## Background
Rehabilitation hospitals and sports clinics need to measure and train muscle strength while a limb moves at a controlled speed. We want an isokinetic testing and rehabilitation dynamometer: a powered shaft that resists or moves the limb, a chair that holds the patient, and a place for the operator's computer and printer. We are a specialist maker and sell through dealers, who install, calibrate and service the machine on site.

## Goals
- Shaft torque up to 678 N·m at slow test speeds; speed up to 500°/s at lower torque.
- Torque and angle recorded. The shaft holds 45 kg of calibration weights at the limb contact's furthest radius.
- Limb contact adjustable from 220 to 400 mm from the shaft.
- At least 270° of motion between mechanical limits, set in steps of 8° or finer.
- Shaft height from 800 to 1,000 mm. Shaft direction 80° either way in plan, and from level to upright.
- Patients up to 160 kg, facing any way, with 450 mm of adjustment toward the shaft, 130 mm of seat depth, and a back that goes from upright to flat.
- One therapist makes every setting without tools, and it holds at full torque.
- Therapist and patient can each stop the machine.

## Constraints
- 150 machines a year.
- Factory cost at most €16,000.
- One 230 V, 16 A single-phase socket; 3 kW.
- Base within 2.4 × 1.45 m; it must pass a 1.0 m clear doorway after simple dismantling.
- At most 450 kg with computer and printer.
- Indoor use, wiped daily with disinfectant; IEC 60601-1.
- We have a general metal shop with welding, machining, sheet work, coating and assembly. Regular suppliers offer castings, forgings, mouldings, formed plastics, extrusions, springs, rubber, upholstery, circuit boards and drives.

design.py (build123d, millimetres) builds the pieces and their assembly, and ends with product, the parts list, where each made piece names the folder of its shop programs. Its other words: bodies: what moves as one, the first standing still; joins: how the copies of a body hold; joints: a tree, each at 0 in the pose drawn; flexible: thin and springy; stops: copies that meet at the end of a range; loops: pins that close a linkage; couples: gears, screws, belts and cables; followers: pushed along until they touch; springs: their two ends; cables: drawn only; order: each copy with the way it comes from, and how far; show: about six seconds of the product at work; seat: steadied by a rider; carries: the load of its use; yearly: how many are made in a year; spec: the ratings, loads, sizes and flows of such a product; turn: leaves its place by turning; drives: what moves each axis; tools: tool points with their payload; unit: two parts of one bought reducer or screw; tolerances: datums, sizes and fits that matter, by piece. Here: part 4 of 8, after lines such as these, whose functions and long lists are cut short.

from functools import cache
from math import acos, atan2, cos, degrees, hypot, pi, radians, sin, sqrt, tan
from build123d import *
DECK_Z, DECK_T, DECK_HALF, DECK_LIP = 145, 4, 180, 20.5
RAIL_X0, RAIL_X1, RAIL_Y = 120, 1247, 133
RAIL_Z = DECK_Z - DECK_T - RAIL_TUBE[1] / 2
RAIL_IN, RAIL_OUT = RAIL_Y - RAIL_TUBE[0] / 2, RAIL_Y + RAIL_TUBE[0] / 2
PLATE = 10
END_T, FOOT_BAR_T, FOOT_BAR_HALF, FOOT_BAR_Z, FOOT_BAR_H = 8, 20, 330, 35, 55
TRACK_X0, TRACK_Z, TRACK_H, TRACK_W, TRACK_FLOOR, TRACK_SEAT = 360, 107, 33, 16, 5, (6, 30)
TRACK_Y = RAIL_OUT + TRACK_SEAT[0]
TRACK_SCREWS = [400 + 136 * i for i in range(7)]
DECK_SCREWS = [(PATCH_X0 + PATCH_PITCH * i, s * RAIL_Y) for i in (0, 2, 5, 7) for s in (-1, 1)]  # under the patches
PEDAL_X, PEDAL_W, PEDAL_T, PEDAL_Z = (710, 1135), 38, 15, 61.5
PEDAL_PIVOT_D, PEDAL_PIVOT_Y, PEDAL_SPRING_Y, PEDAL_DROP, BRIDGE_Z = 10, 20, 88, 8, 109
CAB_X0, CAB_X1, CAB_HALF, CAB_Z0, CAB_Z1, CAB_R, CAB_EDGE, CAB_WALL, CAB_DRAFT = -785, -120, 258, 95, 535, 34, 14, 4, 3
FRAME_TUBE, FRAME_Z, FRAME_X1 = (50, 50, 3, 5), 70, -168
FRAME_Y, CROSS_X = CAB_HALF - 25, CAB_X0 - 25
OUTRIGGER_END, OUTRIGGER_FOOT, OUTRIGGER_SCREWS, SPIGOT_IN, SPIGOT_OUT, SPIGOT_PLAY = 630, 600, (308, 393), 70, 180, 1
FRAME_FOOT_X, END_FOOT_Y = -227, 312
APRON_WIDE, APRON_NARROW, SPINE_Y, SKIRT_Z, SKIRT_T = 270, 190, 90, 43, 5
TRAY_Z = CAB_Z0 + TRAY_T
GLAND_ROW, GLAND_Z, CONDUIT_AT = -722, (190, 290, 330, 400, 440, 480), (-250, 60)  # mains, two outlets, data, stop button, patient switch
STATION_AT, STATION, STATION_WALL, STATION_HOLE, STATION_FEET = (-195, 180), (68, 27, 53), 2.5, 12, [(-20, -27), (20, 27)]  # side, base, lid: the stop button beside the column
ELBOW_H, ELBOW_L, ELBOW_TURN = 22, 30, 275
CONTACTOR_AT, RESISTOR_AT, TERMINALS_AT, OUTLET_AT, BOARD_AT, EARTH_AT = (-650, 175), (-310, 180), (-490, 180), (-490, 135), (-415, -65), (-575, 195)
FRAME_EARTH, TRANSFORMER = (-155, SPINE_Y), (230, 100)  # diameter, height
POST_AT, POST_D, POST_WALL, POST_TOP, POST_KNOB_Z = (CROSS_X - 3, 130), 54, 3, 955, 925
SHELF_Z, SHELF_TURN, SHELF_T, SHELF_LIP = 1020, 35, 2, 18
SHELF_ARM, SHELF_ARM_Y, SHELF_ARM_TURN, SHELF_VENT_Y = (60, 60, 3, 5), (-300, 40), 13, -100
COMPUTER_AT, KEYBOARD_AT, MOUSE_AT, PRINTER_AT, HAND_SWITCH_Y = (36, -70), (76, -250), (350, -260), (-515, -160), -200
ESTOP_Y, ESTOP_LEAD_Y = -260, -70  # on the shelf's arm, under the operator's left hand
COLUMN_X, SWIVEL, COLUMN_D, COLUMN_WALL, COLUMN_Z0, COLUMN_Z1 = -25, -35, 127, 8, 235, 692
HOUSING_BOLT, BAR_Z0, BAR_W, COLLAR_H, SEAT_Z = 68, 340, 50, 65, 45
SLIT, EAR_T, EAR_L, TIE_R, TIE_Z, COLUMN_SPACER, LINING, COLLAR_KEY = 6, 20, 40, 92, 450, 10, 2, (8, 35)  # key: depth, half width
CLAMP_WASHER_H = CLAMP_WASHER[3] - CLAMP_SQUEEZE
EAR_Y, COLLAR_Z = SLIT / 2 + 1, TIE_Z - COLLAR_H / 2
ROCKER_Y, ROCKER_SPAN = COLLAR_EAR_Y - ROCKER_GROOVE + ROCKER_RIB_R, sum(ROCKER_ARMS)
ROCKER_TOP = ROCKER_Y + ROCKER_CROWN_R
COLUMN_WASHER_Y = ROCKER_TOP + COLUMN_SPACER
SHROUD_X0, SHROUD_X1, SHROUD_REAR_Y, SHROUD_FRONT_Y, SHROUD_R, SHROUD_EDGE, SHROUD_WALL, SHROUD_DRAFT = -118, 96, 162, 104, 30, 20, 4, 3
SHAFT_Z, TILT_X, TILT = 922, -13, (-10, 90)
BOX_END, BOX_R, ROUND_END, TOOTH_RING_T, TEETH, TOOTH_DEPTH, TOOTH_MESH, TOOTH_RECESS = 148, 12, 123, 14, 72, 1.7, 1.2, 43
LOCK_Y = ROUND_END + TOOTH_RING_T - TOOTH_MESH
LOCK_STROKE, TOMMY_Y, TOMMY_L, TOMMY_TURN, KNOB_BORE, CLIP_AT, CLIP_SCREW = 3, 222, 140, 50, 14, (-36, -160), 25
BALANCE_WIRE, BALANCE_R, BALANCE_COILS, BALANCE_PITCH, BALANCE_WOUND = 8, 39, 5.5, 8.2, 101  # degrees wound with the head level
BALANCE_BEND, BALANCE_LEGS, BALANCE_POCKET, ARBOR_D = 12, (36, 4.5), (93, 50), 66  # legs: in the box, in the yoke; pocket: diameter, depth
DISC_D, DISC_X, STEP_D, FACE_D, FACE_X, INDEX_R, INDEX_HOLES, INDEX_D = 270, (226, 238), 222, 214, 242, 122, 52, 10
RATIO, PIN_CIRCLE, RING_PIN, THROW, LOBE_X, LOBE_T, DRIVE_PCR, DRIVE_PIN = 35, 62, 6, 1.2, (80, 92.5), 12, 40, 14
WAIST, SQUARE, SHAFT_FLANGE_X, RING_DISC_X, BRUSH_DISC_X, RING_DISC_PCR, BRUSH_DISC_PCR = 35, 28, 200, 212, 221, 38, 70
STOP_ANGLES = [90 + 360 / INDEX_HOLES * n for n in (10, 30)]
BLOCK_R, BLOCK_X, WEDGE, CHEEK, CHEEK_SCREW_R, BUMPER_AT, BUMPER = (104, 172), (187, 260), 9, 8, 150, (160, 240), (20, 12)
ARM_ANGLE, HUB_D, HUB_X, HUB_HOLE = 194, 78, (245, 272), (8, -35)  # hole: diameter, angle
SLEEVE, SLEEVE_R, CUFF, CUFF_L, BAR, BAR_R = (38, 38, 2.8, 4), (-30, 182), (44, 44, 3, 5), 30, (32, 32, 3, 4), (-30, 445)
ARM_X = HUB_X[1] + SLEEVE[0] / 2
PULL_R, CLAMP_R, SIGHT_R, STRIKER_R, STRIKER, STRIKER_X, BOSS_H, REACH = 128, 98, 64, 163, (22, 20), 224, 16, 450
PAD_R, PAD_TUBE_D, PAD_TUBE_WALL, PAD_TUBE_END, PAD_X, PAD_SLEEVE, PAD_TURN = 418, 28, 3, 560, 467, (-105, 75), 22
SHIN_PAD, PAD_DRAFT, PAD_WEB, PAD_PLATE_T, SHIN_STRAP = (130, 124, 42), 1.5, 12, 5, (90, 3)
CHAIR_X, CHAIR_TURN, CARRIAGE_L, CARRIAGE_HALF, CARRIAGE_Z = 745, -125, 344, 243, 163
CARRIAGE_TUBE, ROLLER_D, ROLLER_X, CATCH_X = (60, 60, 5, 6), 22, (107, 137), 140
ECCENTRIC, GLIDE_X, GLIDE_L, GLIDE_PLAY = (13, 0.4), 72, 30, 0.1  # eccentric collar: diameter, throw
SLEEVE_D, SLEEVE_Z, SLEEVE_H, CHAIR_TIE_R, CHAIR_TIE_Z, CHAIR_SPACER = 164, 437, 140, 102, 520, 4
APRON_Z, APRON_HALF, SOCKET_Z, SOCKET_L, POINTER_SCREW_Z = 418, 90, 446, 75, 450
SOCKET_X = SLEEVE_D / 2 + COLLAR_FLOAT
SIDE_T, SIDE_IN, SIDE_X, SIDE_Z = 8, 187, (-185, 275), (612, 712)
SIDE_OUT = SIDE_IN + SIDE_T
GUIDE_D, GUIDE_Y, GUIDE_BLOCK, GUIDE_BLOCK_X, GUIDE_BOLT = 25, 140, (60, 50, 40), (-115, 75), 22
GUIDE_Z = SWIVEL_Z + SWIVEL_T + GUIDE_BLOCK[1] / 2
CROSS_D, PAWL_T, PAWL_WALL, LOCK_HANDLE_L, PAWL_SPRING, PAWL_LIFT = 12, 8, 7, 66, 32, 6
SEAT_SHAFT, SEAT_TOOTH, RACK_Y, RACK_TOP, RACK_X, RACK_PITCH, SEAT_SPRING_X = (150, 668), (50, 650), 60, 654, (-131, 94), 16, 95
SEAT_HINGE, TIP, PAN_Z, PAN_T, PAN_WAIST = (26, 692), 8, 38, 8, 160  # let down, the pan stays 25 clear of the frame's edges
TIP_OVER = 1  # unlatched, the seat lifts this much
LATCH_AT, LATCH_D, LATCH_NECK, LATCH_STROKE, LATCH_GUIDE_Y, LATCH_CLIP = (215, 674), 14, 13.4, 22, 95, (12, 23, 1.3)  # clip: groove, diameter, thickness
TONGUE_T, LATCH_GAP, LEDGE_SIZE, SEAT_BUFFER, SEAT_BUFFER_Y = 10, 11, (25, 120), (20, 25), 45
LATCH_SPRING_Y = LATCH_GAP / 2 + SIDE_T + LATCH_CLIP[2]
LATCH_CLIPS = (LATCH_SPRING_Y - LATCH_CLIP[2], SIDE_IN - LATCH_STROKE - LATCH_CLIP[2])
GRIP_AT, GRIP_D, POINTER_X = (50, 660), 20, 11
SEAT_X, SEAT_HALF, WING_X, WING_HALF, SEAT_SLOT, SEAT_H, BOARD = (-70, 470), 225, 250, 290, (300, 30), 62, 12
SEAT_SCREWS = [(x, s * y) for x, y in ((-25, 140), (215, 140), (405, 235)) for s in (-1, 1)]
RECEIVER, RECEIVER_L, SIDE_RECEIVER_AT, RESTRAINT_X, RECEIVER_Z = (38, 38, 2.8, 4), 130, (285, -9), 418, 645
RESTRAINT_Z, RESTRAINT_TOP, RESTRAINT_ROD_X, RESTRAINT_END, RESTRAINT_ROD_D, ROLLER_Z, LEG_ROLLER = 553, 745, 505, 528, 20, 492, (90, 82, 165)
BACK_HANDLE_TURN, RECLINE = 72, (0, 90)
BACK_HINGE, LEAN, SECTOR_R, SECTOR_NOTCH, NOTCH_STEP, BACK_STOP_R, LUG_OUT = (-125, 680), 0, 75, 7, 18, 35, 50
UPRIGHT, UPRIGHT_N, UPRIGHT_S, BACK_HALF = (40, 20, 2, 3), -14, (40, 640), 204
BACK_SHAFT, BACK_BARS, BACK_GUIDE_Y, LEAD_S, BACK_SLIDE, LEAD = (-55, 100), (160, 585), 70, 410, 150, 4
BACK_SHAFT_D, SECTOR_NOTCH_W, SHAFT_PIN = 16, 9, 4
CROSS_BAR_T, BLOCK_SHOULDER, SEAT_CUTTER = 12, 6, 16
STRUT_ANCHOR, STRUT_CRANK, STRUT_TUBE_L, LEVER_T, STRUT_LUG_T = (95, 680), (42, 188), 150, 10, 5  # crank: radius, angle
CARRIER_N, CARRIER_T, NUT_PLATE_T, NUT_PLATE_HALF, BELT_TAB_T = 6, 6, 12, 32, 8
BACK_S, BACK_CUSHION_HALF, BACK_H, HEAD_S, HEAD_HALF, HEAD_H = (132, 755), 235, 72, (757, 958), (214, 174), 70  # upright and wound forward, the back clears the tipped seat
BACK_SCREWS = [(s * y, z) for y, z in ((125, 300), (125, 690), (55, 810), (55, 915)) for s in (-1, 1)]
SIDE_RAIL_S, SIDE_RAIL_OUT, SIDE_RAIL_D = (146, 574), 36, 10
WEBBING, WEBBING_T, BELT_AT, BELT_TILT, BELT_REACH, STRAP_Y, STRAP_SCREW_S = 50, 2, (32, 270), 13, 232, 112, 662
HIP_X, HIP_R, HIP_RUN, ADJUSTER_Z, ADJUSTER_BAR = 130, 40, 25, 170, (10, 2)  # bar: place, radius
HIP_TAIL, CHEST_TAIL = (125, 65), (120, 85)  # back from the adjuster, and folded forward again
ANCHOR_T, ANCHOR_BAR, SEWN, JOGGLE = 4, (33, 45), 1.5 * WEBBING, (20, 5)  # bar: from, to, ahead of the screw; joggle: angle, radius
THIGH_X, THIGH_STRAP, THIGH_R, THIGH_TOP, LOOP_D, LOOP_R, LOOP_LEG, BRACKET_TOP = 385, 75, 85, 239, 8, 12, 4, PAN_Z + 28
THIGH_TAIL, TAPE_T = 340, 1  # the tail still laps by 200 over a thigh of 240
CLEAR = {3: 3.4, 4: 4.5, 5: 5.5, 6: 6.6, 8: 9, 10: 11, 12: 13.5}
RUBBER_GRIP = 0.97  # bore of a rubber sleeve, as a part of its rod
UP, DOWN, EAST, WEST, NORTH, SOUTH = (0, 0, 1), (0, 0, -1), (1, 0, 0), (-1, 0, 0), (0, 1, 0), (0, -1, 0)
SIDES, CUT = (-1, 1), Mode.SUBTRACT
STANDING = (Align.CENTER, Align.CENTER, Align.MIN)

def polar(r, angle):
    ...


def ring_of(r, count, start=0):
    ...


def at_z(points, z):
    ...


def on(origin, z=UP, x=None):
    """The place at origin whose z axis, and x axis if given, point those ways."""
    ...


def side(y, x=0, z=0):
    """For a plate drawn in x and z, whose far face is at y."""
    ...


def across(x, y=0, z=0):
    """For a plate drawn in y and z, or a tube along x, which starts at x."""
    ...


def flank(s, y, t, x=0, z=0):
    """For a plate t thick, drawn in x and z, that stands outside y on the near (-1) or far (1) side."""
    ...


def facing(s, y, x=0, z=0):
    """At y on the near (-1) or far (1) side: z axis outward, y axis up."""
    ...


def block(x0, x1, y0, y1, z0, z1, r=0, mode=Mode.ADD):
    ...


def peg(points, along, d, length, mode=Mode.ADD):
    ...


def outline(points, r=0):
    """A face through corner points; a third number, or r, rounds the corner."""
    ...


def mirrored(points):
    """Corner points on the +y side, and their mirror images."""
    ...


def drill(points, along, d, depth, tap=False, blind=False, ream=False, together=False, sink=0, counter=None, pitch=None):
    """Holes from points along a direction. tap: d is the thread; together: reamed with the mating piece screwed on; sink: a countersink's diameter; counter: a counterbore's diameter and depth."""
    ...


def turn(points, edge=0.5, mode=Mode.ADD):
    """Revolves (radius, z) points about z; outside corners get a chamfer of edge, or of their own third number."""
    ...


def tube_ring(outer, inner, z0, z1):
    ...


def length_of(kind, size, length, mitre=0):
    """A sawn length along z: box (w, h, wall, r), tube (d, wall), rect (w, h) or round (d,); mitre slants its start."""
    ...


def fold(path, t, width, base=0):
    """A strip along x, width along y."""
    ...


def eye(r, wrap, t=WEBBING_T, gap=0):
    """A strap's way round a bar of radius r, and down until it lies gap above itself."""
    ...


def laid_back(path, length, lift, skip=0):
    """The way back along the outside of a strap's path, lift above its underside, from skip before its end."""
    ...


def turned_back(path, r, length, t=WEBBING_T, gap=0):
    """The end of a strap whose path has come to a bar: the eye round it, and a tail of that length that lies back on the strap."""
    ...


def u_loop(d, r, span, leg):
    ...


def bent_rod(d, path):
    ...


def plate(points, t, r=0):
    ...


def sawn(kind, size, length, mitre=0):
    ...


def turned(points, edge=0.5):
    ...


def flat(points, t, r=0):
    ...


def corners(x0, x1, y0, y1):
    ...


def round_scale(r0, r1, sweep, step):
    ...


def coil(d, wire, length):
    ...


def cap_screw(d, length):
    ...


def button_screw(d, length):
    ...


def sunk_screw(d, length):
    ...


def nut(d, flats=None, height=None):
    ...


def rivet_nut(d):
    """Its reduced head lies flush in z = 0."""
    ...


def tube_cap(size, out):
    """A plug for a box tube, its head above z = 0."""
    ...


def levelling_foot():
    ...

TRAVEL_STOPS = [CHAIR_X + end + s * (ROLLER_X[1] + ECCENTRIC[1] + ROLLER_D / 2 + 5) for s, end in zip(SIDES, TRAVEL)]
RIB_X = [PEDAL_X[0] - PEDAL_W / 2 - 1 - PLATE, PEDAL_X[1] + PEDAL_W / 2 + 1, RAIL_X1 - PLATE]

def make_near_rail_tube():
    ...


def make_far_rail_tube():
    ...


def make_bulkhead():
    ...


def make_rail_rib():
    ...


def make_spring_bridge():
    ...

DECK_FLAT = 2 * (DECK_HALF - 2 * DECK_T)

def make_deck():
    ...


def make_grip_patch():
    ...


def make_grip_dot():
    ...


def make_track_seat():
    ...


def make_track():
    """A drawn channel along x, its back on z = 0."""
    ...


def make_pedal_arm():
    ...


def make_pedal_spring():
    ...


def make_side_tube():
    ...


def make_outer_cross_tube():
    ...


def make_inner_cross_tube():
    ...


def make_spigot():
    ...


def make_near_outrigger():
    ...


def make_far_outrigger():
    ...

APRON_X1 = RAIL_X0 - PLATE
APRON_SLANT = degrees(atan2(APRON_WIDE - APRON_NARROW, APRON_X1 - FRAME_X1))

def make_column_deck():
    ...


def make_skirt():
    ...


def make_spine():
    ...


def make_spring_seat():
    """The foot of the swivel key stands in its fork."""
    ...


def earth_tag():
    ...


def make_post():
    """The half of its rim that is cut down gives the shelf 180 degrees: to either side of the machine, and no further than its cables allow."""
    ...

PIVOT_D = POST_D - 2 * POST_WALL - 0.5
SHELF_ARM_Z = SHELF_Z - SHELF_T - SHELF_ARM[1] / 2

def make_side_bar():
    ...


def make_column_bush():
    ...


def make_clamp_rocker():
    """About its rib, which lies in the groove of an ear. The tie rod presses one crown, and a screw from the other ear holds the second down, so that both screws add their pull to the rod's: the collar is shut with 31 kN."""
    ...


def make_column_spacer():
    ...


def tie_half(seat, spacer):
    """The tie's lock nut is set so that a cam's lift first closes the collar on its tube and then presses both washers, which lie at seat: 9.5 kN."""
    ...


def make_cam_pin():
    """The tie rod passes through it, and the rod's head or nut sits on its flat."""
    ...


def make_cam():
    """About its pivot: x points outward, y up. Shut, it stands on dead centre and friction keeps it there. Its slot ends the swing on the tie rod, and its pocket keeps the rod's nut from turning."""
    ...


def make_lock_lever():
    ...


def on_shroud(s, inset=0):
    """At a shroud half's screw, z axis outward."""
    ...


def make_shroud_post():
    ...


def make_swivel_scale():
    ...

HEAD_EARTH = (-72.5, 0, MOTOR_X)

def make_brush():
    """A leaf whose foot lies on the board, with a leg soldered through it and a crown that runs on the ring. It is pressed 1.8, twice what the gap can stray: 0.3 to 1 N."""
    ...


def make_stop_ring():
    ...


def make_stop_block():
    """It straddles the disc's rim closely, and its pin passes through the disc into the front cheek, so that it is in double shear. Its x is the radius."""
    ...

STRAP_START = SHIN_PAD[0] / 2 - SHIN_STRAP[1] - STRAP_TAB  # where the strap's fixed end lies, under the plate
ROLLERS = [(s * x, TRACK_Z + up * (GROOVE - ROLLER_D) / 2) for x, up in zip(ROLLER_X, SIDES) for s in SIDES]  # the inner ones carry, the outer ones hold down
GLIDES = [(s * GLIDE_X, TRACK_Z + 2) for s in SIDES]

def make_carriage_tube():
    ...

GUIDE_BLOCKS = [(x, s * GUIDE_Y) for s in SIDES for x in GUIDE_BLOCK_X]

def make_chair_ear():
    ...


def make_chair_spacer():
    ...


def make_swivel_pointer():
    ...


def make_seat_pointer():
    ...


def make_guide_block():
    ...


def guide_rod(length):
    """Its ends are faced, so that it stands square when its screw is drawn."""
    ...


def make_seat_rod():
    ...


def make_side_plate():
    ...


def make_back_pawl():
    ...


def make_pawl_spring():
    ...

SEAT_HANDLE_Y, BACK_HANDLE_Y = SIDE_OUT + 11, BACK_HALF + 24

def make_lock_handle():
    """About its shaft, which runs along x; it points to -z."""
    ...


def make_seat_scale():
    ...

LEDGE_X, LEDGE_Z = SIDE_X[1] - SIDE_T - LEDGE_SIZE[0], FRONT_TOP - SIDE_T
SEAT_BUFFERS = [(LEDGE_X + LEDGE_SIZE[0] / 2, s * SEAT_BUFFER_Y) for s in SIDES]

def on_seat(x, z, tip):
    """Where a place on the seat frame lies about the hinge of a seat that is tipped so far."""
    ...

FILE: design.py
def make_seat_tongue():
    """The latch rod bolts it up or down, with one hole for the level seat and one for the tipped. Its toe ends the lift, under the ledge."""
    with BuildPart() as tongue:
        root, toe = (on_seat(x, LEDGE_Z, TIP + TIP_OVER) for x in (LEDGE_X - 6, LEDGE_X + 10))
        plate([(150, PAN_Z), (166, -62, 10), (toe[0], -62, 10), (*toe, 1), (*root, 3), (root[0], PAN_Z)], TONGUE_T)
        drill([(*on_seat(*LATCH_AT, tip), TONGUE_T) for tip in (0, TIP)], DOWN, LATCH_D + 0.3, TONGUE_T)
    return tongue.part


def make_latch_lug():
    with BuildPart() as lug:
        (x, z), front = LATCH_AT, SIDE_X[1] - SIDE_T
        plate([(x - 17, z - 17, 14), (x + 10, z - 17, 20), (front, z - 30), (front, LEDGE_Z), (x - 17, LEDGE_Z, 14)], SIDE_T)
        drill([(x, z, SIDE_T)], DOWN, LATCH_D + 0.1, SIDE_T)
    return lug.part


def make_latch_ledge():
    with BuildPart() as ledge:
        plate(corners(LEDGE_X, LEDGE_X + LEDGE_SIZE[0], -LEDGE_SIZE[1] / 2, LEDGE_SIZE[1] / 2), SIDE_T)
        drill(at_z(SEAT_BUFFERS, SIDE_T), DOWN, 6, SIDE_T, tap=True)
    return ledge.part


LATCH_KNOB_Y = SIDE_OUT + 8
LATCH_GROOVES = [(-LATCH_GAP / 2, LATCH_GAP / 2, LATCH_NECK), *[(y, y + LATCH_CLIP[2] + 0.05, LATCH_CLIP[0]) for y in LATCH_CLIPS]]  # from, to, diameter


def make_latch_rod():
    """A seat that weighs on it lies in its neck: it can be pulled only while the other hand holds the seat up."""
    with BuildPart() as rod:
        tip, end = -LATCH_GAP / 2 - SIDE_T - 2, LATCH_KNOB_Y + KNOB_BORE
        turn([(0, tip), (LATCH_D / 2, tip, 2), (LATCH_D / 2, LATCH_KNOB_Y), (5, LATCH_KNOB_Y), (5, end), (0, end)])
        for start, to, d in LATCH_GROOVES:
            turn(tube_ring(2 * LATCH_D, d, start, to), 0, CUT)
    return rod.part


def make_latch_spring():
    return coil(18.5, 1.4, LATCH_GUIDE_Y - LATCH_SPRING_Y)


def latch_clip():
    """DIN 6799; it is open toward y."""
    with BuildPart() as clip:
        groove, d, t = LATCH_CLIP
        turn(tube_ring(d, groove, 0, t), 0)
        block(-5.1, 5.1, 0, d, 0, t, mode=CUT)
    return clip.part


PAN_HALF, LUG_FOOT = WING_HALF + 1, (-24, 24)


def make_seat_pan():
    with BuildPart() as pan:
        with BuildSketch():
            ear = [(LUG_FOOT[0] - 3, PAN_WAIST, 5), (LUG_FOOT[0] - 3, SIDE_IN - 1, 3), (LUG_FOOT[1] + 3, SIDE_IN - 1, 3), (LUG_FOOT[1] + 3, PAN_WAIST, 5)]
            add(outline(mirrored([(SEAT_X[0] + 5, PAN_WAIST, 10), *ear, (280, PAN_WAIST, 20), (300, PAN_HALF, 10), (450, PAN_HALF, 10), (455, 200, 10)])))
            with Locations((85, 0)):
                RectangleRounded(100, 170, 20, mode=CUT)
            with Locations((365, -125), (365, 125)):
                RectangleRounded(110, 130, 20, mode=CUT)
        extrude(amount=PAN_T, dir=UP)
        drill(at_z(SEAT_SCREWS, 0), UP, CLEAR[5], PAN_T, sink=10)
    return pan.part


def make_seat_lug():
    with BuildPart() as lug:
        plate([(LUG_FOOT[0], PAN_Z), (-14, -14, 12), (14, -14, 12), (LUG_FOOT[1], PAN_Z)], SIDE_T)
        drill([(0, 0, SIDE_T)], DOWN, 10, SIDE_T, tap=True)
    return lug.part


def make_receiver_bracket():
    x, z = SIDE_RECEIVER_AT
    return flat([(x + 40, BRACKET_TOP, 6), (x + 40, z - 12, 3), (x + 120, z - 12, 3), (x + 120, z + 22, 10), (x + 160, PAN_Z - 2, 6), (x + 160, BRACKET_TOP, 6)], PAN_T)


def sewn_loop(r, wrap, tail):
    """The start of a strap's path: its tail, box-stitched to the strap, and the loop round a bar of radius r."""
    return [tail, *eye(r, wrap)[::-1]]


LOOP_SPAN, LOOP_Y = THIGH_STRAP + 1 + 2 * LOOP_R, PAN_HALF + PAN_T / 2
LOOP_FEET = [(0, PAN_Z + PAN_T), *[(s * LOOP_Y, BRACKET_TOP) for s in SIDES]]  # in the seat's slot, and beside each thigh


def make_strap_loop():
    return u_loop(LOOP_D, LOOP_R, LOOP_SPAN, LOOP_LEG)


THIGH_EYE = sewn_loop(LOOP_D / 2, 4, 62)


def thigh_path():
    """Sewn to the loop in the seat's slot, over either thigh and through the loop beside it; and its tail, back over the top."""
    r, knee, rise = LOOP_D / 2, 30, 70
    inner, outer = (Vector(y, z + LOOP_LEG + LOOP_R) for y, z in (LOOP_FEET[0], LOOP_FEET[2]))
    over, past = Vector(r + WEBBING_T + THIGH_R, THIGH_TOP - THIGH_R), outer + Vector(-r - WEBBING_T - knee, rise)
    between = past - over
    run = sqrt(between.length**2 - (THIGH_R - knee) ** 2)
    slant = degrees(atan2(THIGH_R - knee, run) - atan2(between.Y, between.X))
    span = [over.Y - inner.Y, (-90 - slant, THIGH_R), run, (slant - 90, knee), rise]
    loop, tail = turned_back(span, r, THIGH_TAIL, gap=TAPE_T)
    return THIGH_EYE + span + loop, tail


def make_thigh_strap():
    with BuildPart() as strap:
        lead, tail = thigh_path()
        fold(lead + tail, WEBBING_T, THIGH_STRAP, len(THIGH_EYE))
    return strap.part


RECEIVER_KNOB = 28


def make_side_receiver():
    with BuildPart() as tube:
        length_of("box", RECEIVER, RECEIVER_L)
        drill([(0, -RECEIVER[1] / 2, RECEIVER_KNOB)], NORTH, CLEAR[8], RECEIVER[2])
        drill([(RECEIVER[0] / 2, 0, RECEIVER_L - 7)], WEST, 6, RECEIVER[0])
    return tube.part


RECEIVER_TOP = SEAT_HINGE[1] + (RESTRAINT_X - SEAT_HINGE[0]) * tan(radians(TIP)) + PAN_Z / cos(radians(TIP))


def make_front_receiver():
    """It hangs plumb under the tipped seat: its z points down, its x forward."""
    with BuildPart() as tube:
        length = RECEIVER_TOP - RECEIVER_Z
        length_of("box", RECEIVER, length, -TIP)
        drill([(-RECEIVER[0] / 2, 0, length - RECEIVER_KNOB)], EAST, CLEAR[8], RECEIVER[2])
    return tube.part


def make_restraint_post():
    return sawn("box", BAR, RESTRAINT_TOP - RESTRAINT_Z + 16)


def make_restraint_arm():
    """The knob's stud passes through the rod, and screws in behind it."""
    with BuildPart() as arm:
        length, rod = (x - RESTRAINT_X - BAR[0] / 2 for x in (RESTRAINT_END, RESTRAINT_ROD_X))
        length_of("rect", (30, 30), length)
        drill([(0, 15, rod)], SOUTH, RESTRAINT_ROD_D + 0.3, 30)
        drill([(0, 0, length)], DOWN, CLEAR[8], length - rod)
        drill([(0, 0, rod - RESTRAINT_ROD_D / 2 + 1)], DOWN, 8, 16, tap=True, blind=True)
    return arm.part


def make_restraint_rod():
    with BuildPart() as rod:
        bent_rod(RESTRAINT_ROD_D, [("feed", RESTRAINT_Z + 18 - ROLLER_Z - 30), ("bend", 90, 30), ("feed", LEG_ROLLER[1] + LEG_ROLLER[2] - 36)])
        drill([(0, -RESTRAINT_ROD_D / 2, 18)], NORTH, 8.2, RESTRAINT_ROD_D)
    return rod.part


def leg_roller():
    (d, _, length), bore = LEG_ROLLER, RUBBER_GRIP * RESTRAINT_ROD_D / 2
    with BuildPart() as roller:
        turn([(bore, 0), (d / 2, 0, 6), (d / 2, length, 6), (14, length, 0), (14, length + 2), (0, length + 2), (0, length - 6), (bore, length - 6)])
    return roller.part


SEAT_OUTLINE = [(SEAT_X[0], SEAT_HALF, 40), (WING_X, SEAT_HALF, -12), (WING_X, WING_HALF, 40), (SEAT_X[1], WING_HALF, 45), (SEAT_X[1], SEAT_SLOT[1] / 2, 30), (SEAT_SLOT[0], SEAT_SLOT[1] / 2, -12)]
BACK_OUTLINE = [(BACK_S[0], BACK_CUSHION_HALF, 40), (BACK_S[1], BACK_CUSHION_HALF - 8, 50)]
HEAD_OUTLINE = [(HEAD_S[0], HEAD_HALF[0], 36), (HEAD_S[1], HEAD_HALF[1], 45)]
CUSHIONS = {"seat": (SEAT_OUTLINE, SEAT_H, 22), "back": (BACK_OUTLINE, BACK_H, 30), "head": (HEAD_OUTLINE, HEAD_H, 32)}  # outline, height, edge radius
VINYL, CUSHION_DRAFT = 1, 1.5


def cushion_outline(which, inset):
    with BuildSketch() as shape:
        add(outline(mirrored([(x, y, abs(r)) for x, y, r in CUSHIONS[which][0]])))
        if inset:
            offset(amount=-inset)
    return shape.sketch


def cushion_body(which, inset, z0=0):
    _, height, edge = CUSHIONS[which]
    with BuildPart() as body:
        extrude(Pos(0, 0, z0) * cushion_outline(which, inset + z0 * tan(radians(CUSHION_DRAFT))), height - inset - z0, dir=UP)
        sides = [f for f in body.faces() if abs(f.normal_at().Z) < 0.01]
        draft(sides, Plane.XY.offset(z0), CUSHION_DRAFT)
        fillet(body.faces().sort_by(Axis.Z)[-1].edges(), edge - inset)
    return body.part


def cushion_board(which, screws):
    with BuildPart() as board:
        extrude(cushion_outline(which, VINYL + 0.35), BOARD, dir=UP)
        drill(at_z(screws, BOARD), DOWN, 3.5, BOARD)
    return board.part


def cushion_cover(which):
    with BuildPart() as cover:
        add(cushion_body(which, 0))
        add(cushion_body(which, VINYL), mode=CUT)
    return cover.part


def make_seat_board():
    return cushion_board("seat", SEAT_SCREWS)


def make_seat_foam():
    return cushion_body("seat", VINYL, BOARD)


def make_seat_cover():
    return cushion_cover("seat")


# ---------------------------------------------------------------- back

BACK_RODS = [(s * BACK_GUIDE_Y, bar + PLATE + GUIDE_BLOCK[1] / 2) for bar in BACK_BARS for s in SIDES]
BACK_REAR = UPRIGHT_N - UPRIGHT[0] / 2
BACK_ROD_END = BACK_REAR - BACK_SLIDE
NUT_SCREWS = ring_of(19, 4, 45)


def make_upright():
    return sawn("box", UPRIGHT, UPRIGHT_S[1] - UPRIGHT_S[0])


def make_back_lug():
    with BuildPart() as lug:
        with BuildSketch():
            Circle(LUG_OUT)
            add(outline([(-LUG_OUT + 4, 0), (22, 0), (6, 118, 4), (BACK_SHAFT[0] - 15, 118, 12), (BACK_SHAFT[0] - 15, 82, 12)]))
        extrude(amount=SIDE_T, dir=UP)
        drill([(0, 0, SIDE_T)], DOWN, 16, SIDE_T, ream=True)
        drill([(*BACK_SHAFT, SIDE_T)], DOWN, BACK_SHAFT_D + 0.3, SIDE_T)
        drill([(0, -BACK_STOP_R, SIDE_T)], DOWN, 8, SIDE_T, ream=True)
    return lug.part


STRUT_PIN = polar(*STRUT_CRANK)
STRUT_REACH = Vector(BACK_HINGE) + Vector(STRUT_PIN).rotate(Axis.Z, LEAN) - Vector(STRUT_ANCHOR)


def make_back_lever():
    """Halved on to the lower cross bar and butted to the nut plate, so that neither is twisted; its crank clears the rear plate when the back lies flat."""
    with BuildPart() as lever:
        bar, top, pin = BACK_BARS[0], LEAD_S - NUT_PLATE_HALF, Vector(STRUT_PIN)
        with BuildSketch():
            add(outline([tuple(pin + Vector(polar(11, 155)))[:2], (-20, 52, 10), (-20, 62, 30), (-58, bar - 10, 20), (-58, bar + 20, 20), (BACK_REAR, top), (BACK_REAR + NUT_PLATE_T, top), (4, bar + CROSS_BAR_T),
                         (BACK_REAR, bar + CROSS_BAR_T), (BACK_REAR, bar), (4, bar), (8, 48, 30), tuple(pin + Vector(polar(11, -32)))[:2]]))
            with Locations(STRUT_PIN):
                Circle(11)
        extrude(amount=LEVER_T, dir=UP)
        drill([(*STRUT_PIN, LEVER_T)], DOWN, 10, LEVER_T, ream=True)
    return lever.part


def make_strut_lug():
    with BuildPart() as lug:
        top = SIDE_Z[1] - SIDE_T - STRUT_ANCHOR[1]
        plate([(-20, top), (-13, -13, 10), (13, -13, 10), (20, top)], STRUT_LUG_T)
        drill([(0, 0, STRUT_LUG_T)], DOWN, 10, STRUT_LUG_T, ream=True)
    return lug.part


def strut_tube():
    """About its eye; its x runs toward the back."""
    with BuildPart() as tube:
        peg([(0, 0, -LEVER_T / 2 + 0.1)], UP, 20, LEVER_T - 0.2)
        block(0, 22, -7, 7, 0.1 - LEVER_T / 2, LEVER_T / 2 - 0.1)
        peg([(22, 0, 0)], EAST, 28, STRUT_TUBE_L - 22)
        peg([(30, 0, 0)], EAST, 14.1, STRUT_TUBE_L, CUT)
        peg([(0, 0, -LEVER_T)], UP, 10, 2 * LEVER_T, CUT)
    return tube.part


def strut_rod():
    """About the pin of its fork."""
    with BuildPart() as rod:
        half = LEVER_T / 2 + STRUT_LUG_T
        peg([(0, 0, -half)], UP, 22, 2 * half)
        block(-40, 0, -10, 10, -half, half)
        block(-22, 12, -12, 12, -LEVER_T / 2 - 0.1, LEVER_T / 2 + 0.1, mode=CUT)
        peg([(-40, 0, 0)], WEST, 14, STRUT_REACH.length - STRUT_TUBE_L + 10)
        peg([(0, 0, -half)], UP, 10, 2 * half, CUT)
    return rod.part


def make_recline_scale():
    return round_scale(LUG_OUT - 9, LUG_OUT - 1, 95, 5)


def cross_bar(springs):
    """The guide blocks' seats and shoulders in both bars are milled in one set-up after the frame is welded, so that the four bushes are parallel."""
    with BuildPart() as bar:
        ear, rear = GUIDE_BLOCK[0] / 2 + SEAT_CUTTER / 2, BACK_REAR - BLOCK_SHOULDER
        with BuildSketch():
            add(outline(corners(BACK_REAR, BACK_REAR + UPRIGHT[0], -BACK_HALF, BACK_HALF)))
            add([outline(corners(rear, UPRIGHT_N, s * BACK_GUIDE_Y - ear, s * BACK_GUIDE_Y + ear), 3) for s in SIDES])
        extrude(amount=CROSS_BAR_T, dir=UP)
        with BuildSketch(Plane.YZ.offset(BACK_REAR)), Locations(*[(s * BACK_GUIDE_Y, PLATE + SEAT_CUTTER / 2) for s in SIDES]):
            SlotCenterToCenter(GUIDE_BLOCK[0] + 2, SEAT_CUTTER)
        extrude(amount=UPRIGHT[0], mode=CUT)
        drill([(UPRIGHT_N, s * BACK_GUIDE_Y + k * GUIDE_BOLT, 0) for s in SIDES for k in SIDES], UP, CLEAR[8], PLATE)
        if springs:
            drill([(UPRIGHT_N, s * (SIDE_IN + SIDE_T / 2), 0) for s in SIDES], UP, 8, CROSS_BAR_T, tap=True)
    return bar.part


def make_lower_back_bar():
    return cross_bar(True)


def make_upper_back_bar():
    return cross_bar(False)


def make_nut_plate():
    with BuildPart() as piece:
        plate(corners(-BACK_HALF, BACK_HALF, -NUT_PLATE_HALF, NUT_PLATE_HALF), NUT_PLATE_T)
        drill([(0, 0, NUT_PLATE_T)], DOWN, 26.6, NUT_PLATE_T)
        drill(at_z(NUT_SCREWS, NUT_PLATE_T), DOWN, 5, NUT_PLATE_T, tap=True)
    return piece.part


def make_side_rail():
    with BuildPart() as rail:
        leg = SIDE_RAIL_OUT - 15
        bent_rod(SIDE_RAIL_D, [("feed", leg), ("bend", 90, 15), ("feed", SIDE_RAIL_S[1] - SIDE_RAIL_S[0] - 30), ("bend", 90, 15), ("feed", leg)])
    return rail.part


def make_back_rod():
    return guide_rod(CARRIER_N - BACK_ROD_END)


def lead_nut():
    """Its flange stands on z = 0."""
    with BuildPart() as piece:
        turn([(8.05, -28), (13, -28), (13, 0), (24, 0), (24, 10), (8.05, 10)])
        peg(at_z(NUT_SCREWS, 0), UP, CLEAR[5], 10, CUT)
    return piece.part


LEAD_END = BACK_ROD_END - 14


LEAD_SHOULDER = CARRIER_N + CARRIER_T + 0.1


def lead_screw():
    """Tr16 x 4 with machined ends; its z runs forward."""
    return turned([(0, LEAD_END - 16), (6, LEAD_END - 16), (6, LEAD_END), (8, LEAD_END), (8, CARRIER_N - 0.1), (4.98, CARRIER_N - 0.1), (4.98, LEAD_SHOULDER), (4, LEAD_SHOULDER), (4, LEAD_SHOULDER + 11.5), (0, LEAD_SHOULDER + 11.5)], 0.3)


def crank():
    with BuildPart() as piece:
        peg([(0, 0, 0)], UP, 28, 16)
        block(0, 75, -9, 9, 6, 16, 4)
        with Locations((64, 0, 16)):
            Cone(8, 10, 50, align=STANDING)
        peg([(0, 0, 0)], UP, 12.02, 16, CUT)
        peg([(-14, 0, 8)], EAST, 6, 10, CUT)
    return piece.part


BELT_TAB_Y = BACK_CUSHION_HALF + 1


def make_carrier():
    """Its x runs across the back, its y up."""
    with BuildPart() as carrier:
        half = [(BACK_S[0] + 15, 100, 10), (BELT_AT[1] - 25, 150, 10), (BELT_AT[1] - 25, BELT_TAB_Y), (BELT_AT[1] + 25, BELT_TAB_Y), (BELT_AT[1] + 25, 145, 10), (BACK_S[1] - 3, 145, 4), (BACK_S[1] - 3, 75, 5), (HEAD_S[1] - 25, 75, 15)]
        with BuildSketch():
            add(outline([(y, x, *r) for x, y, *r in mirrored(half)]))
            with Locations((0, 305), (0, 520)):
                RectangleRounded(190, 135, 20, mode=CUT)
            with Locations((0, 790)):
                RectangleRounded(70, 210, 20, mode=CUT)
        extrude(amount=CARRIER_T, dir=UP)
        drill(at_z(BACK_SCREWS, 0), UP, CLEAR[5], CARRIER_T, sink=10)
        drill(at_z(BACK_RODS, CARRIER_T), DOWN, CLEAR[10], CARRIER_T)
        drill([(0, LEAD_S, CARRIER_T)], DOWN, 10, CARRIER_T, ream=True)
        drill([(s * STRAP_Y, STRAP_SCREW_S, CARRIER_T) for s in SIDES], DOWN, 8, CARRIER_T, tap=True)
    return carrier.part


def make_belt_tab():
    with BuildPart() as tab:
        x0 = CARRIER_N - BELT_AT[0]
        plate([(x0, -25), (22, -25, 15), (22, 25, 15), (x0, 25)], BELT_TAB_T)
        drill([(0, 0, BELT_TAB_T)], DOWN, 8, BELT_TAB_T, tap=True)
    return tab.part


def make_back_board():
    with BuildPart() as board:
        add(cushion_board("back", [(s, y) for y, s in BACK_SCREWS if s < BACK_S[1]]))
        drill([(s, y, BOARD) for y, s in BACK_RODS + [(0, LEAD_S)]], DOWN, 22, BOARD)
        drill([(STRAP_SCREW_S, s * STRAP_Y, BOARD) for s in SIDES], DOWN, 16, BOARD)
    return board.part


def make_back_foam():
    return cushion_body("back", VINYL, BOARD)


def make_back_cover():
    return cushion_cover("back")


def make_head_board():
    return cushion_board("head", [(s, y) for y, s in BACK_SCREWS if s > BACK_S[1]])


def make_head_foam():
    return cushion_body("head", VINYL, BOARD)

def make_head_cover():
    return cushion_cover("head")


BELT_Y, BUCKLE_HALF, BUCKLE_BAR = BELT_TAB_Y + BELT_TAB_T, 36, (28, 2)  # bar: place, radius
ANCHOR_LOOP = sewn_loop(ANCHOR_T / 2, ANCHOR_BAR[1] - ANCHOR_BAR[0], SEWN)


def make_belt_anchor():
    """About its screw; the webbing is sewn round its bar."""
    with BuildPart() as anchor:
        half = WEBBING / 2 + 1
        with BuildSketch():
            add(outline(mirrored([(-14, 13, 10), (16, half + 7, 8), (ANCHOR_BAR[1], half + 7, 6)])))
            add(outline(corners(ANCHOR_BAR[0] - 7, ANCHOR_BAR[0], -half, half), 1), mode=CUT)
        extrude(amount=ANCHOR_T, dir=UP)
        drill([(0, 0, ANCHOR_T)], DOWN, CLEAR[8], ANCHOR_T)
    return anchor.part


def free_tail(path, back, forward):
    """Round an adjuster's bar and out under its cam: the spare length, by which the strap is drawn tight or let out."""
    r = ADJUSTER_BAR[1]
    return [(180, r), *laid_back(path, back, WEBBING_T + 2 * r), (-180, r), forward]


def make_hip_strap():
    """From its anchor forward to the adjuster at the hip."""
    with BuildPart() as strap:
        span = [HIP_X - ANCHOR_BAR[0], (-45, HIP_R), HIP_RUN]
        fold(ANCHOR_LOOP + span + free_tail(span, *HIP_TAIL), WEBBING_T, WEBBING, len(ANCHOR_LOOP))
    return strap.part


def make_lap_belt():
    """Sewn round the adjuster's other bar, and round the buckle's."""
    with BuildPart() as belt:
        aside = BELT_REACH - WEBBING_T - HIP_X - HIP_R
        span = [aside * sqrt(2) - HIP_RUN - 2 * ADJUSTER_BAR[0], (-45, HIP_R), BELT_Y - WEBBING_T - HIP_R - aside - BUCKLE_BAR[0]]
        start, end = (sum(turned_back(path, r, SEWN), []) for path, r in ((span[::-1], ADJUSTER_BAR[1]), (span, BUCKLE_BAR[1])))
        fold(start[::-1] + span + end, WEBBING_T, WEBBING, len(start))
    return belt.part


def buckle():
    with BuildPart() as piece:
        block(-BUCKLE_HALF, BUCKLE_HALF, -29, 29, -8, 8, 8)
        fillet(piece.faces().sort_by(Axis.Z)[-1].edges(), 3)
        block(-14, 14, -16, 16, 6.5, 8, 3, CUT)
        for s in SIDES:
            block(s * BUCKLE_HALF - 13, s * BUCKLE_HALF + 13, -WEBBING / 2 - 0.5, WEBBING / 2 + 0.5, -8, 8, mode=CUT)
            peg([(s * BUCKLE_BAR[0], -27, BUCKLE_BAR[1])], NORTH, 2 * BUCKLE_BAR[1], 54)
    return piece.part


STRAP_TOP, STRAP_RUN, STRAP_BEND, STRAP_TAIL, STRAP_START_S = BACK_S[1], 20, 120, 35, STRAP_SCREW_S + ANCHOR_BAR[0]
CHEST_X = BELT_REACH - 2 * WEBBING_T


def strap_path():
    """Up behind the carrier, over the cushion and the shoulder, and down to the adjuster, where it is sewn round the upper bar."""
    sweep = 90 - BELT_TILT
    start = Vector(CARRIER_N + 3 + STRAP_RUN, STRAP_TOP - STRAP_BEND)
    end = Vector(BELT_AT) + Vector(polar(CHEST_X, BELT_TILT))
    normal = Vector(polar(1, BELT_TILT))
    run = STRAP_RUN + ((end - start).dot(normal) - STRAP_BEND) / normal.X
    leaves = Vector(CARRIER_N + 3 + run, STRAP_TOP - STRAP_BEND) + normal * STRAP_BEND
    span = [STRAP_TOP - 3 - STRAP_START_S, (-90, 3), run, (-sweep, STRAP_BEND), (end - leaves).length - ADJUSTER_Z - ADJUSTER_BAR[0]]
    loop, tail = turned_back(span, ADJUSTER_BAR[1], SEWN)
    return [STRAP_TAIL, *ANCHOR_LOOP[1:], *span, *loop, *tail]


def make_shoulder_strap():
    with BuildPart() as strap:
        fold(strap_path(), WEBBING_T, WEBBING, len(ANCHOR_LOOP))
    return strap.part


def make_chest_strap():
    """Sewn to the lap belt, and up to the shoulder strap's adjuster."""
    with BuildPart() as strap:
        span = [WEBBING / 2 + ADJUSTER_Z - ADJUSTER_BAR[0]]
        fold(span + free_tail(span, *CHEST_TAIL), WEBBING_T, WEBBING)
    return strap.part


@cache
def strap_adjuster():
    """The webbing runs along x on z = 0; the strap that slides comes from -x."""
    with BuildPart() as frame:
        (x, r), half = ADJUSTER_BAR, WEBBING / 2 + 0.5
        with BuildSketch(Plane.XZ.offset(half), Plane.XZ.offset(-half - 3)), Locations((0, 6)):
            RectangleRounded(76, 14, 5)
        extrude(amount=3)
        peg([(s * x, -half, WEBBING_T + r) for s in SIDES], NORTH, 2 * r, 2 * half)
    return frame.part


@cache
def adjuster_cam():
    """Shut: its jaw squeezes the webbing on to the bar."""
    with BuildPart() as cam:
        (x, r), half = ADJUSTER_BAR, WEBBING / 2 + 0.5
        top = 2 * (WEBBING_T + r)
        block(-34, 34, -half, half, top + 1, top + 4, 4)
        block(-x - 1, 3 - x, -half, half, top - 0.3, top + 1)
    return cam.part


# ---------------------------------------------------------------- places

HOUSING = Pos(COLUMN_X, 0, 0)
COLUMN = HOUSING * Rot(0, 0, SWIVEL)
CRADLE = COLUMN * Pos(TILT_X, 0, SHAFT_Z)
LOCK = CRADLE * on((0, 0, 0), NORTH, EAST)
TOMMY = LOCK * Rot(0, 0, TOMMY_TURN)
LOCK_RING = LOCK * Pos(0, 0, LOCK_Y) * Rot(180, 0, 0)
BOX = CRADLE * side(-BOX_END)
BALANCE = BOX * Pos(0, 0, BALANCE_WIRE / 2 - BALANCE_POCKET[1])
HEAD = CRADLE * across(0)
ARM = HEAD * Rot(0, 0, ARM_ANGLE)
ROTOR = HEAD * Rot(0, 0, -RATIO * ARM_ANGLE)
LOBES = [ROTOR * Rot(0, 0, 180 * i) * Pos(THROW, 0, x) * Rot(0, 0, (RATIO + 1) * ARM_ANGLE) for i, x in enumerate(LOBE_X)]
BRUSHES = HEAD * on((0, 0, BRUSH_DISC_X), DOWN, EAST)
STOPS = [HEAD * Rot(0, 0, angle) for angle in STOP_ANGLES]
PLUNGERS = [stop * on((INDEX_R, 0, BLOCK_X[0]), DOWN) for stop in STOPS]
PULL = ARM * on((PULL_R, -SLEEVE[0] / 2 - BOSS_H, ARM_X), SOUTH)
CLAMP = ARM * Pos(CLAMP_R, 0, ARM_X) * Rot(-45, 0, 0)
PAD = ARM * Pos(PAD_R, 0, PAD_X) * Rot(0, 0, PAD_TURN)
SHIN = PAD * on((0, 17 + PAD_WEB + PAD_PLATE_T, 0), NORTH, UP)
SHIN_CUFF = SHIN * on((-STRAP_START, -SHIN_STRAP[0] / 2, -PAD_PLATE_T), DOWN, WEST)
CARRIAGE = Pos(CHAIR_X, 0, 0)
ROLLER_SEATS, HOLD_DOWN_SEATS, GLIDE_SEATS = ([CARRIAGE * facing(s, CARRIAGE_HALF - CARRIAGE_TUBE[0], x, z) for s in SIDES for x, z in points] for points in (ROLLERS[:2], ROLLERS[2:], GLIDES))
HOLD_DOWN_STUDS = [seat * Pos(ECCENTRIC[1], 0) for seat in HOLD_DOWN_SEATS]
CHAIR = CARRIAGE * Rot(0, 0, CHAIR_TURN)
SEAT = CHAIR * Pos(SEAT_HINGE[0], 0, SEAT_HINGE[1]) * Rot(0, -TIP, 0)
BACK = CHAIR * Pos(BACK_HINGE[0], 0, BACK_HINGE[1]) * Rot(0, -LEAN, 0)
CUSHION = BACK * on((CARRIER_N + CARRIER_T, 0, 0), EAST, UP)
BELT = BACK * Pos(BELT_AT[0], 0, BELT_AT[1]) * Rot(0, -BELT_TILT, 0)
ANCHORS = [BELT * on((0, s * BELT_Y, 0), (0, s, 0), EAST) for s in SIDES] + [BACK * on((CARRIER_N - WEBBING_T, s * STRAP_Y, STRAP_SCREW_S), WEST, UP) for s in SIDES]
WEBBINGS = [anchor * Pos(ANCHOR_BAR[0], -WEBBING / 2, -WEBBING_T) for anchor in ANCHORS]
ADJUSTERS = [anchor * Pos(HIP_X, 0, -WEBBING_T - HIP_R) * Rot(0, 45, 0) * Pos(HIP_RUN + ADJUSTER_BAR[0], 0, HIP_R) for anchor in ANCHORS[:2]]
ADJUSTERS += [BELT * on((CHEST_X, s * STRAP_Y, ADJUSTER_Z), EAST, UP) for s in SIDES]
CRANK = BACK * on((LEAD_END, 0, LEAD_S), WEST, DOWN)
STRUT = CHAIR * side(0, *STRUT_ANCHOR) * Rot(0, 0, degrees(atan2(STRUT_REACH.Y, STRUT_REACH.X)))
STRUT_PINS = [STRUT, STRUT * Pos(STRUT_REACH.length, 0)]
GRIPS = [CHAIR * on((GRIP_AT[0], s * SIDE_IN, GRIP_AT[1]), (0, s, 0), UP) for s in SIDES]
SEAT_PAWL = CHAIR * side(RACK_Y + PAWL_T / 2, *SEAT_SHAFT)
BACK_PAWLS = [BACK * flank(s, SIDE_IN, PAWL_T, *BACK_SHAFT) for s in SIDES]
HANDLES = [CHAIR * on((SEAT_SHAFT[0], s * SEAT_HANDLE_Y, SEAT_SHAFT[1]), UP, NORTH) for s in SIDES]
HANDLES += [BACK * Pos(BACK_SHAFT[0], s * BACK_HANDLE_Y, BACK_SHAFT[1]) * Rot(0, BACK_HANDLE_TURN, 0) * on((0, 0, 0), UP, NORTH) for s in SIDES]
COLUMN_CLAMP, CHAIR_CLAMP = HOUSING * Pos(0, 0, TIE_Z), CHAIR * Pos(0, 0, CHAIR_TIE_Z) * Rot(0, 0, 180)
CLAMPS = ((COLUMN_CLAMP, TIE_R, COLUMN_WASHER_Y, COLUMN_SPACER), (CHAIR_CLAMP, CHAIR_TIE_R, EAR_Y + EAR_T, CHAIR_SPACER))
CAMS = [clamp * on((tie, s * tie_half(seat, spacer), 0), (s, 0, 0), (0, s, 0)) for clamp, tie, seat, spacer in CLAMPS for s in SIDES]
COLUMN_SPACERS = ((COLUMN_WASHER_Y + CLAMP_WASHER_H, 0), (ROCKER_TOP, 0), (ROCKER_TOP, ROCKER_SPAN))  # y, z: under a cam, a washer, a rocker screw's head
EARTHS = [Pos(*EARTH_AT, TRAY_Z), Pos(*FRAME_EARTH, TRAY_Z), HEAD * on(HEAD_EARTH, DOWN, SOUTH)]
ELBOW = Pos(*CONDUIT_AT, CAB_Z1) * Rot(0, 0, ELBOW_TURN)
STATION_SEAT = Pos(*STATION_AT, CAB_Z1)
SHELF = Pos(*POST_AT) * Rot(0, 0, SHELF_TURN)
BRACKET = SHELF * Rot(0, 0, SHELF_ARM_TURN)
MUSHROOM = BRACKET * on((-SHELF_ARM[0] / 2, ESTOP_Y, SHELF_ARM_Z), WEST, NORTH)
COMPUTER = SHELF * Pos(*COMPUTER_AT, SHELF_Z)
FRAME_FEET = [(FRAME_FOOT_X, s * FRAME_Y) for s in SIDES] + [(CROSS_X, s * OUTRIGGER_FOOT) for s in SIDES]
END_FOOT_X = RAIL_X1 + END_T + FOOT_BAR_T / 2
FEET = FRAME_FEET + [(END_FOOT_X, s * END_FOOT_Y) for s in SIDES]
KNOB_STUD = 16
KNOB_SEATS = [  # the face that carries a weld nut, and the depth under it of what the knob clamps
    (on((POST_AT[0], POST_AT[1] + POST_D / 2, POST_KNOB_Z), NORTH), (POST_D - PIVOT_D) / 2),
    (CHAIR * Pos(SOCKET_X + PLATE + SOCKET_L - 25, 0, SOCKET_Z + FRAME_TUBE[1] / 2), FRAME_TUBE[2]),
    (CHAIR * on((RESTRAINT_X - RECEIVER[0] / 2, 0, RECEIVER_Z + RECEIVER_KNOB), WEST), (RECEIVER[0] - BAR[0]) / 2),
    *[(SEAT * on((SIDE_RECEIVER_AT[0] + RECEIVER_KNOB, s * (PAN_HALF - RECEIVER[0] / 2), SIDE_RECEIVER_AT[1] - RECEIVER[1] / 2), DOWN), RECEIVER[2]) for s in SIDES],
]
KNOBS = [seat * Pos(0, 0, KNOB_STUD - depth) for seat, depth in KNOB_SEATS]
LATCH = CHAIR * side(0, *LATCH_AT)
THIGH = SEAT * on((THIGH_X - THIGH_STRAP / 2, -LOOP_D / 2 - WEBBING_T, LOOP_FEET[0][1] + LOOP_LEG + LOOP_R), NORTH, UP)
SEAT_GUIDES = [CHAIR * across(x - GUIDE_BLOCK[2] / 2, y, GUIDE_Z) for x, y in GUIDE_BLOCKS]
BACK_GUIDES = [BACK * across(UPRIGHT_N - GUIDE_BLOCK[2] / 2, *p) for p in BACK_RODS]
PAWL_SPRINGS = [CHAIR * Pos(SEAT_SPRING_X, RACK_Y, SIDE_Z[1] - SIDE_T - PAWL_SPRING)]
PAWL_SPRINGS += [BACK * Pos(UPRIGHT_N, s * (SIDE_IN + SIDE_T / 2), BACK_BARS[0] - PAWL_SPRING) for s in SIDES]


if __name__ == "__main__":
    rail_rib = make_rail_rib()
    spring_bridge = make_spring_bridge()
    spine = make_spine()
    skirt = make_skirt()
    shroud_post = make_shroud_post()
    side_tube = make_side_tube()
    spigot = make_spigot()
    track_seat = make_track_seat()
    track = make_track()
    grip_patch = make_grip_patch()
    grip_dot = make_grip_dot()
    pedal_spring = make_pedal_spring()
    pedal_arm = make_pedal_arm()
    earth_tag_piece = earth_tag()
    housing_side_bar = make_side_bar()
    column_bush = make_column_bush()
    clamp_rocker = make_clamp_rocker()
    column_spacer = make_column_spacer()
    cam_pin = make_cam_pin()
    lock_cam = make_cam()
    lock_lever = make_lock_lever()
    swivel_scale = make_swivel_scale()
    brush = make_brush()
    stop_ring = make_stop_ring()
    stop_block = make_stop_block()
    carriage_tube = make_carriage_tube()
    chair_ear = make_chair_ear()
    chair_spacer = make_chair_spacer()
    swivel_pointer = make_swivel_pointer()
    seat_pointer = make_seat_pointer()
    guide_block = make_guide_block()
    side_plate = make_side_plate()
    seat_rod = make_seat_rod()
    seat_scale = make_seat_scale()
    pawl_spring = make_pawl_spring()
    lock_handle = make_lock_handle()
    seat_lug = make_seat_lug()
    latch_lug = make_latch_lug()
    receiver_bracket = make_receiver_bracket()
    side_receiver = make_side_receiver()
    back_lug = make_back_lug()
    strut_lug = make_strut_lug()
    upright = make_upright()
    side_rail = make_side_rail()
    recline_scale = make_recline_scale()
    back_pawl = make_back_pawl()
    belt_tab = make_belt_tab()
    back_rod = make_back_rod()
    hip_strap = make_hip_strap()
    lap_belt = make_lap_belt()
    chest_strap = make_chest_strap()
    belt_anchor = make_belt_anchor()
    strap_loop = make_strap_loop()
    shoulder_strap = make_shoulder_strap()
    assembly = Compound(children=[
        across(RAIL_X0, -RAIL_Y, RAIL_Z) * make_near_rail_tube(),  # Near rail tube-1
        across(RAIL_X0, RAIL_Y, RAIL_Z) * make_far_rail_tube(),  # Far rail tube-1
        across(APRON_X1) * make_bulkhead(),  # Bulkhead-1
        *[across(x) * rail_rib for x in RIB_X],  # Rail rib
        *[Pos(x, 0, BRIDGE_Z) * spring_bridge for x in PEDAL_X],  # Spring bridge
        *[side(s * SPINE_Y + PLATE / 2) * spine for s in SIDES],  # Spine
        Pos(COLUMN_X, 0, SEAT_Z) * make_spring_seat(),  # Spring seat-1
        Pos(0, 0, DECK_Z - PLATE) * make_column_deck(),  # Column deck-1
        *[Pos(FRAME_X1, s * APRON_WIDE, 0) * Rot(0, 0, -s * APRON_SLANT) * flank(-s, 0, SKIRT_T) * skirt for s in SIDES],  # Skirt
        *[on_shroud(s, SHROUD_WALL + 5) * shroud_post for s in SIDES],  # Shroud post
        side(FRAME_Y - 25, FRAME_X1 - 25, FRAME_Z) * make_inner_cross_tube(),  # Inner cross tube-1
        *[across(CAB_X0, s * FRAME_Y, FRAME_Z) * side_tube for s in SIDES],  # Side tube
        side(CAB_HALF, CROSS_X, FRAME_Z) * make_outer_cross_tube(),  # Outer cross tube-1
        *[on((CROSS_X + SPIGOT_PLAY / 2, s * (CAB_HALF - SPIGOT_IN), FRAME_Z), (0, s, 0), EAST) * spigot for s in SIDES],  # Spigot
        Pos(*POST_AT, CAB_Z0) * make_post(),  # Post-1
        side(-CAB_HALF, CROSS_X, FRAME_Z) * make_near_outrigger(),  # Near outrigger-1
        on((CROSS_X, CAB_HALF, FRAME_Z), NORTH, EAST) * make_far_outrigger(),  # Far outrigger-1
        *[across(CROSS_X + 25 - FRAME_TUBE[2], s * y, FRAME_Z) * rivet_nut(8) for s in SIDES for y in OUTRIGGER_SCREWS],  # Spigot nut
        *[across(CROSS_X + 25, s * y, FRAME_Z) * button_screw(8, 20) for s in SIDES for y in OUTRIGGER_SCREWS],  # Outrigger screw
        *[facing(s, OUTRIGGER_END, CROSS_X, FRAME_Z) * tube_cap(FRAME_TUBE, 12) for s in SIDES],  # Outrigger cap
        *[on((*p, FRAME_Z - 25), DOWN) * nut(12, 19, 10) for p in FRAME_FEET],  # Foot nut
        *[on((*p, FOOT_BAR_Z), DOWN) * nut(12, 18, 6) for p in FEET],  # Foot lock nut
        *[Pos(*p) * levelling_foot() for p in FEET],  # Levelling foot
        *[across(TRACK_X0, s * (RAIL_OUT + TRACK_SEAT[0] / 2), TRACK_Z) * track_seat for s in SIDES],  # Track seat
        *[on((0, s * TRACK_Y, TRACK_Z), (0, s, 0), EAST) * track for s in SIDES],  # Track
        *[facing(s, TRACK_Y + TRACK_FLOOR, x, TRACK_Z) * sunk_screw(6, 12) for s in SIDES for x in TRACK_SCREWS],  # Track screw
        *[facing(s, TRACK_Y + TRACK_FLOOR, x, TRACK_Z) * cap_screw(6, 12) for s in SIDES for x in TRAVEL_STOPS],  # Travel stop screw
        on((RAIL_X1, -DECK_FLAT / 2, DECK_Z - DECK_T), UP, NORTH) * make_deck(),  # Deck-1
        *[Pos(*p, DECK_Z) * sunk_screw(4, 10) for p in DECK_SCREWS],  # Deck screw
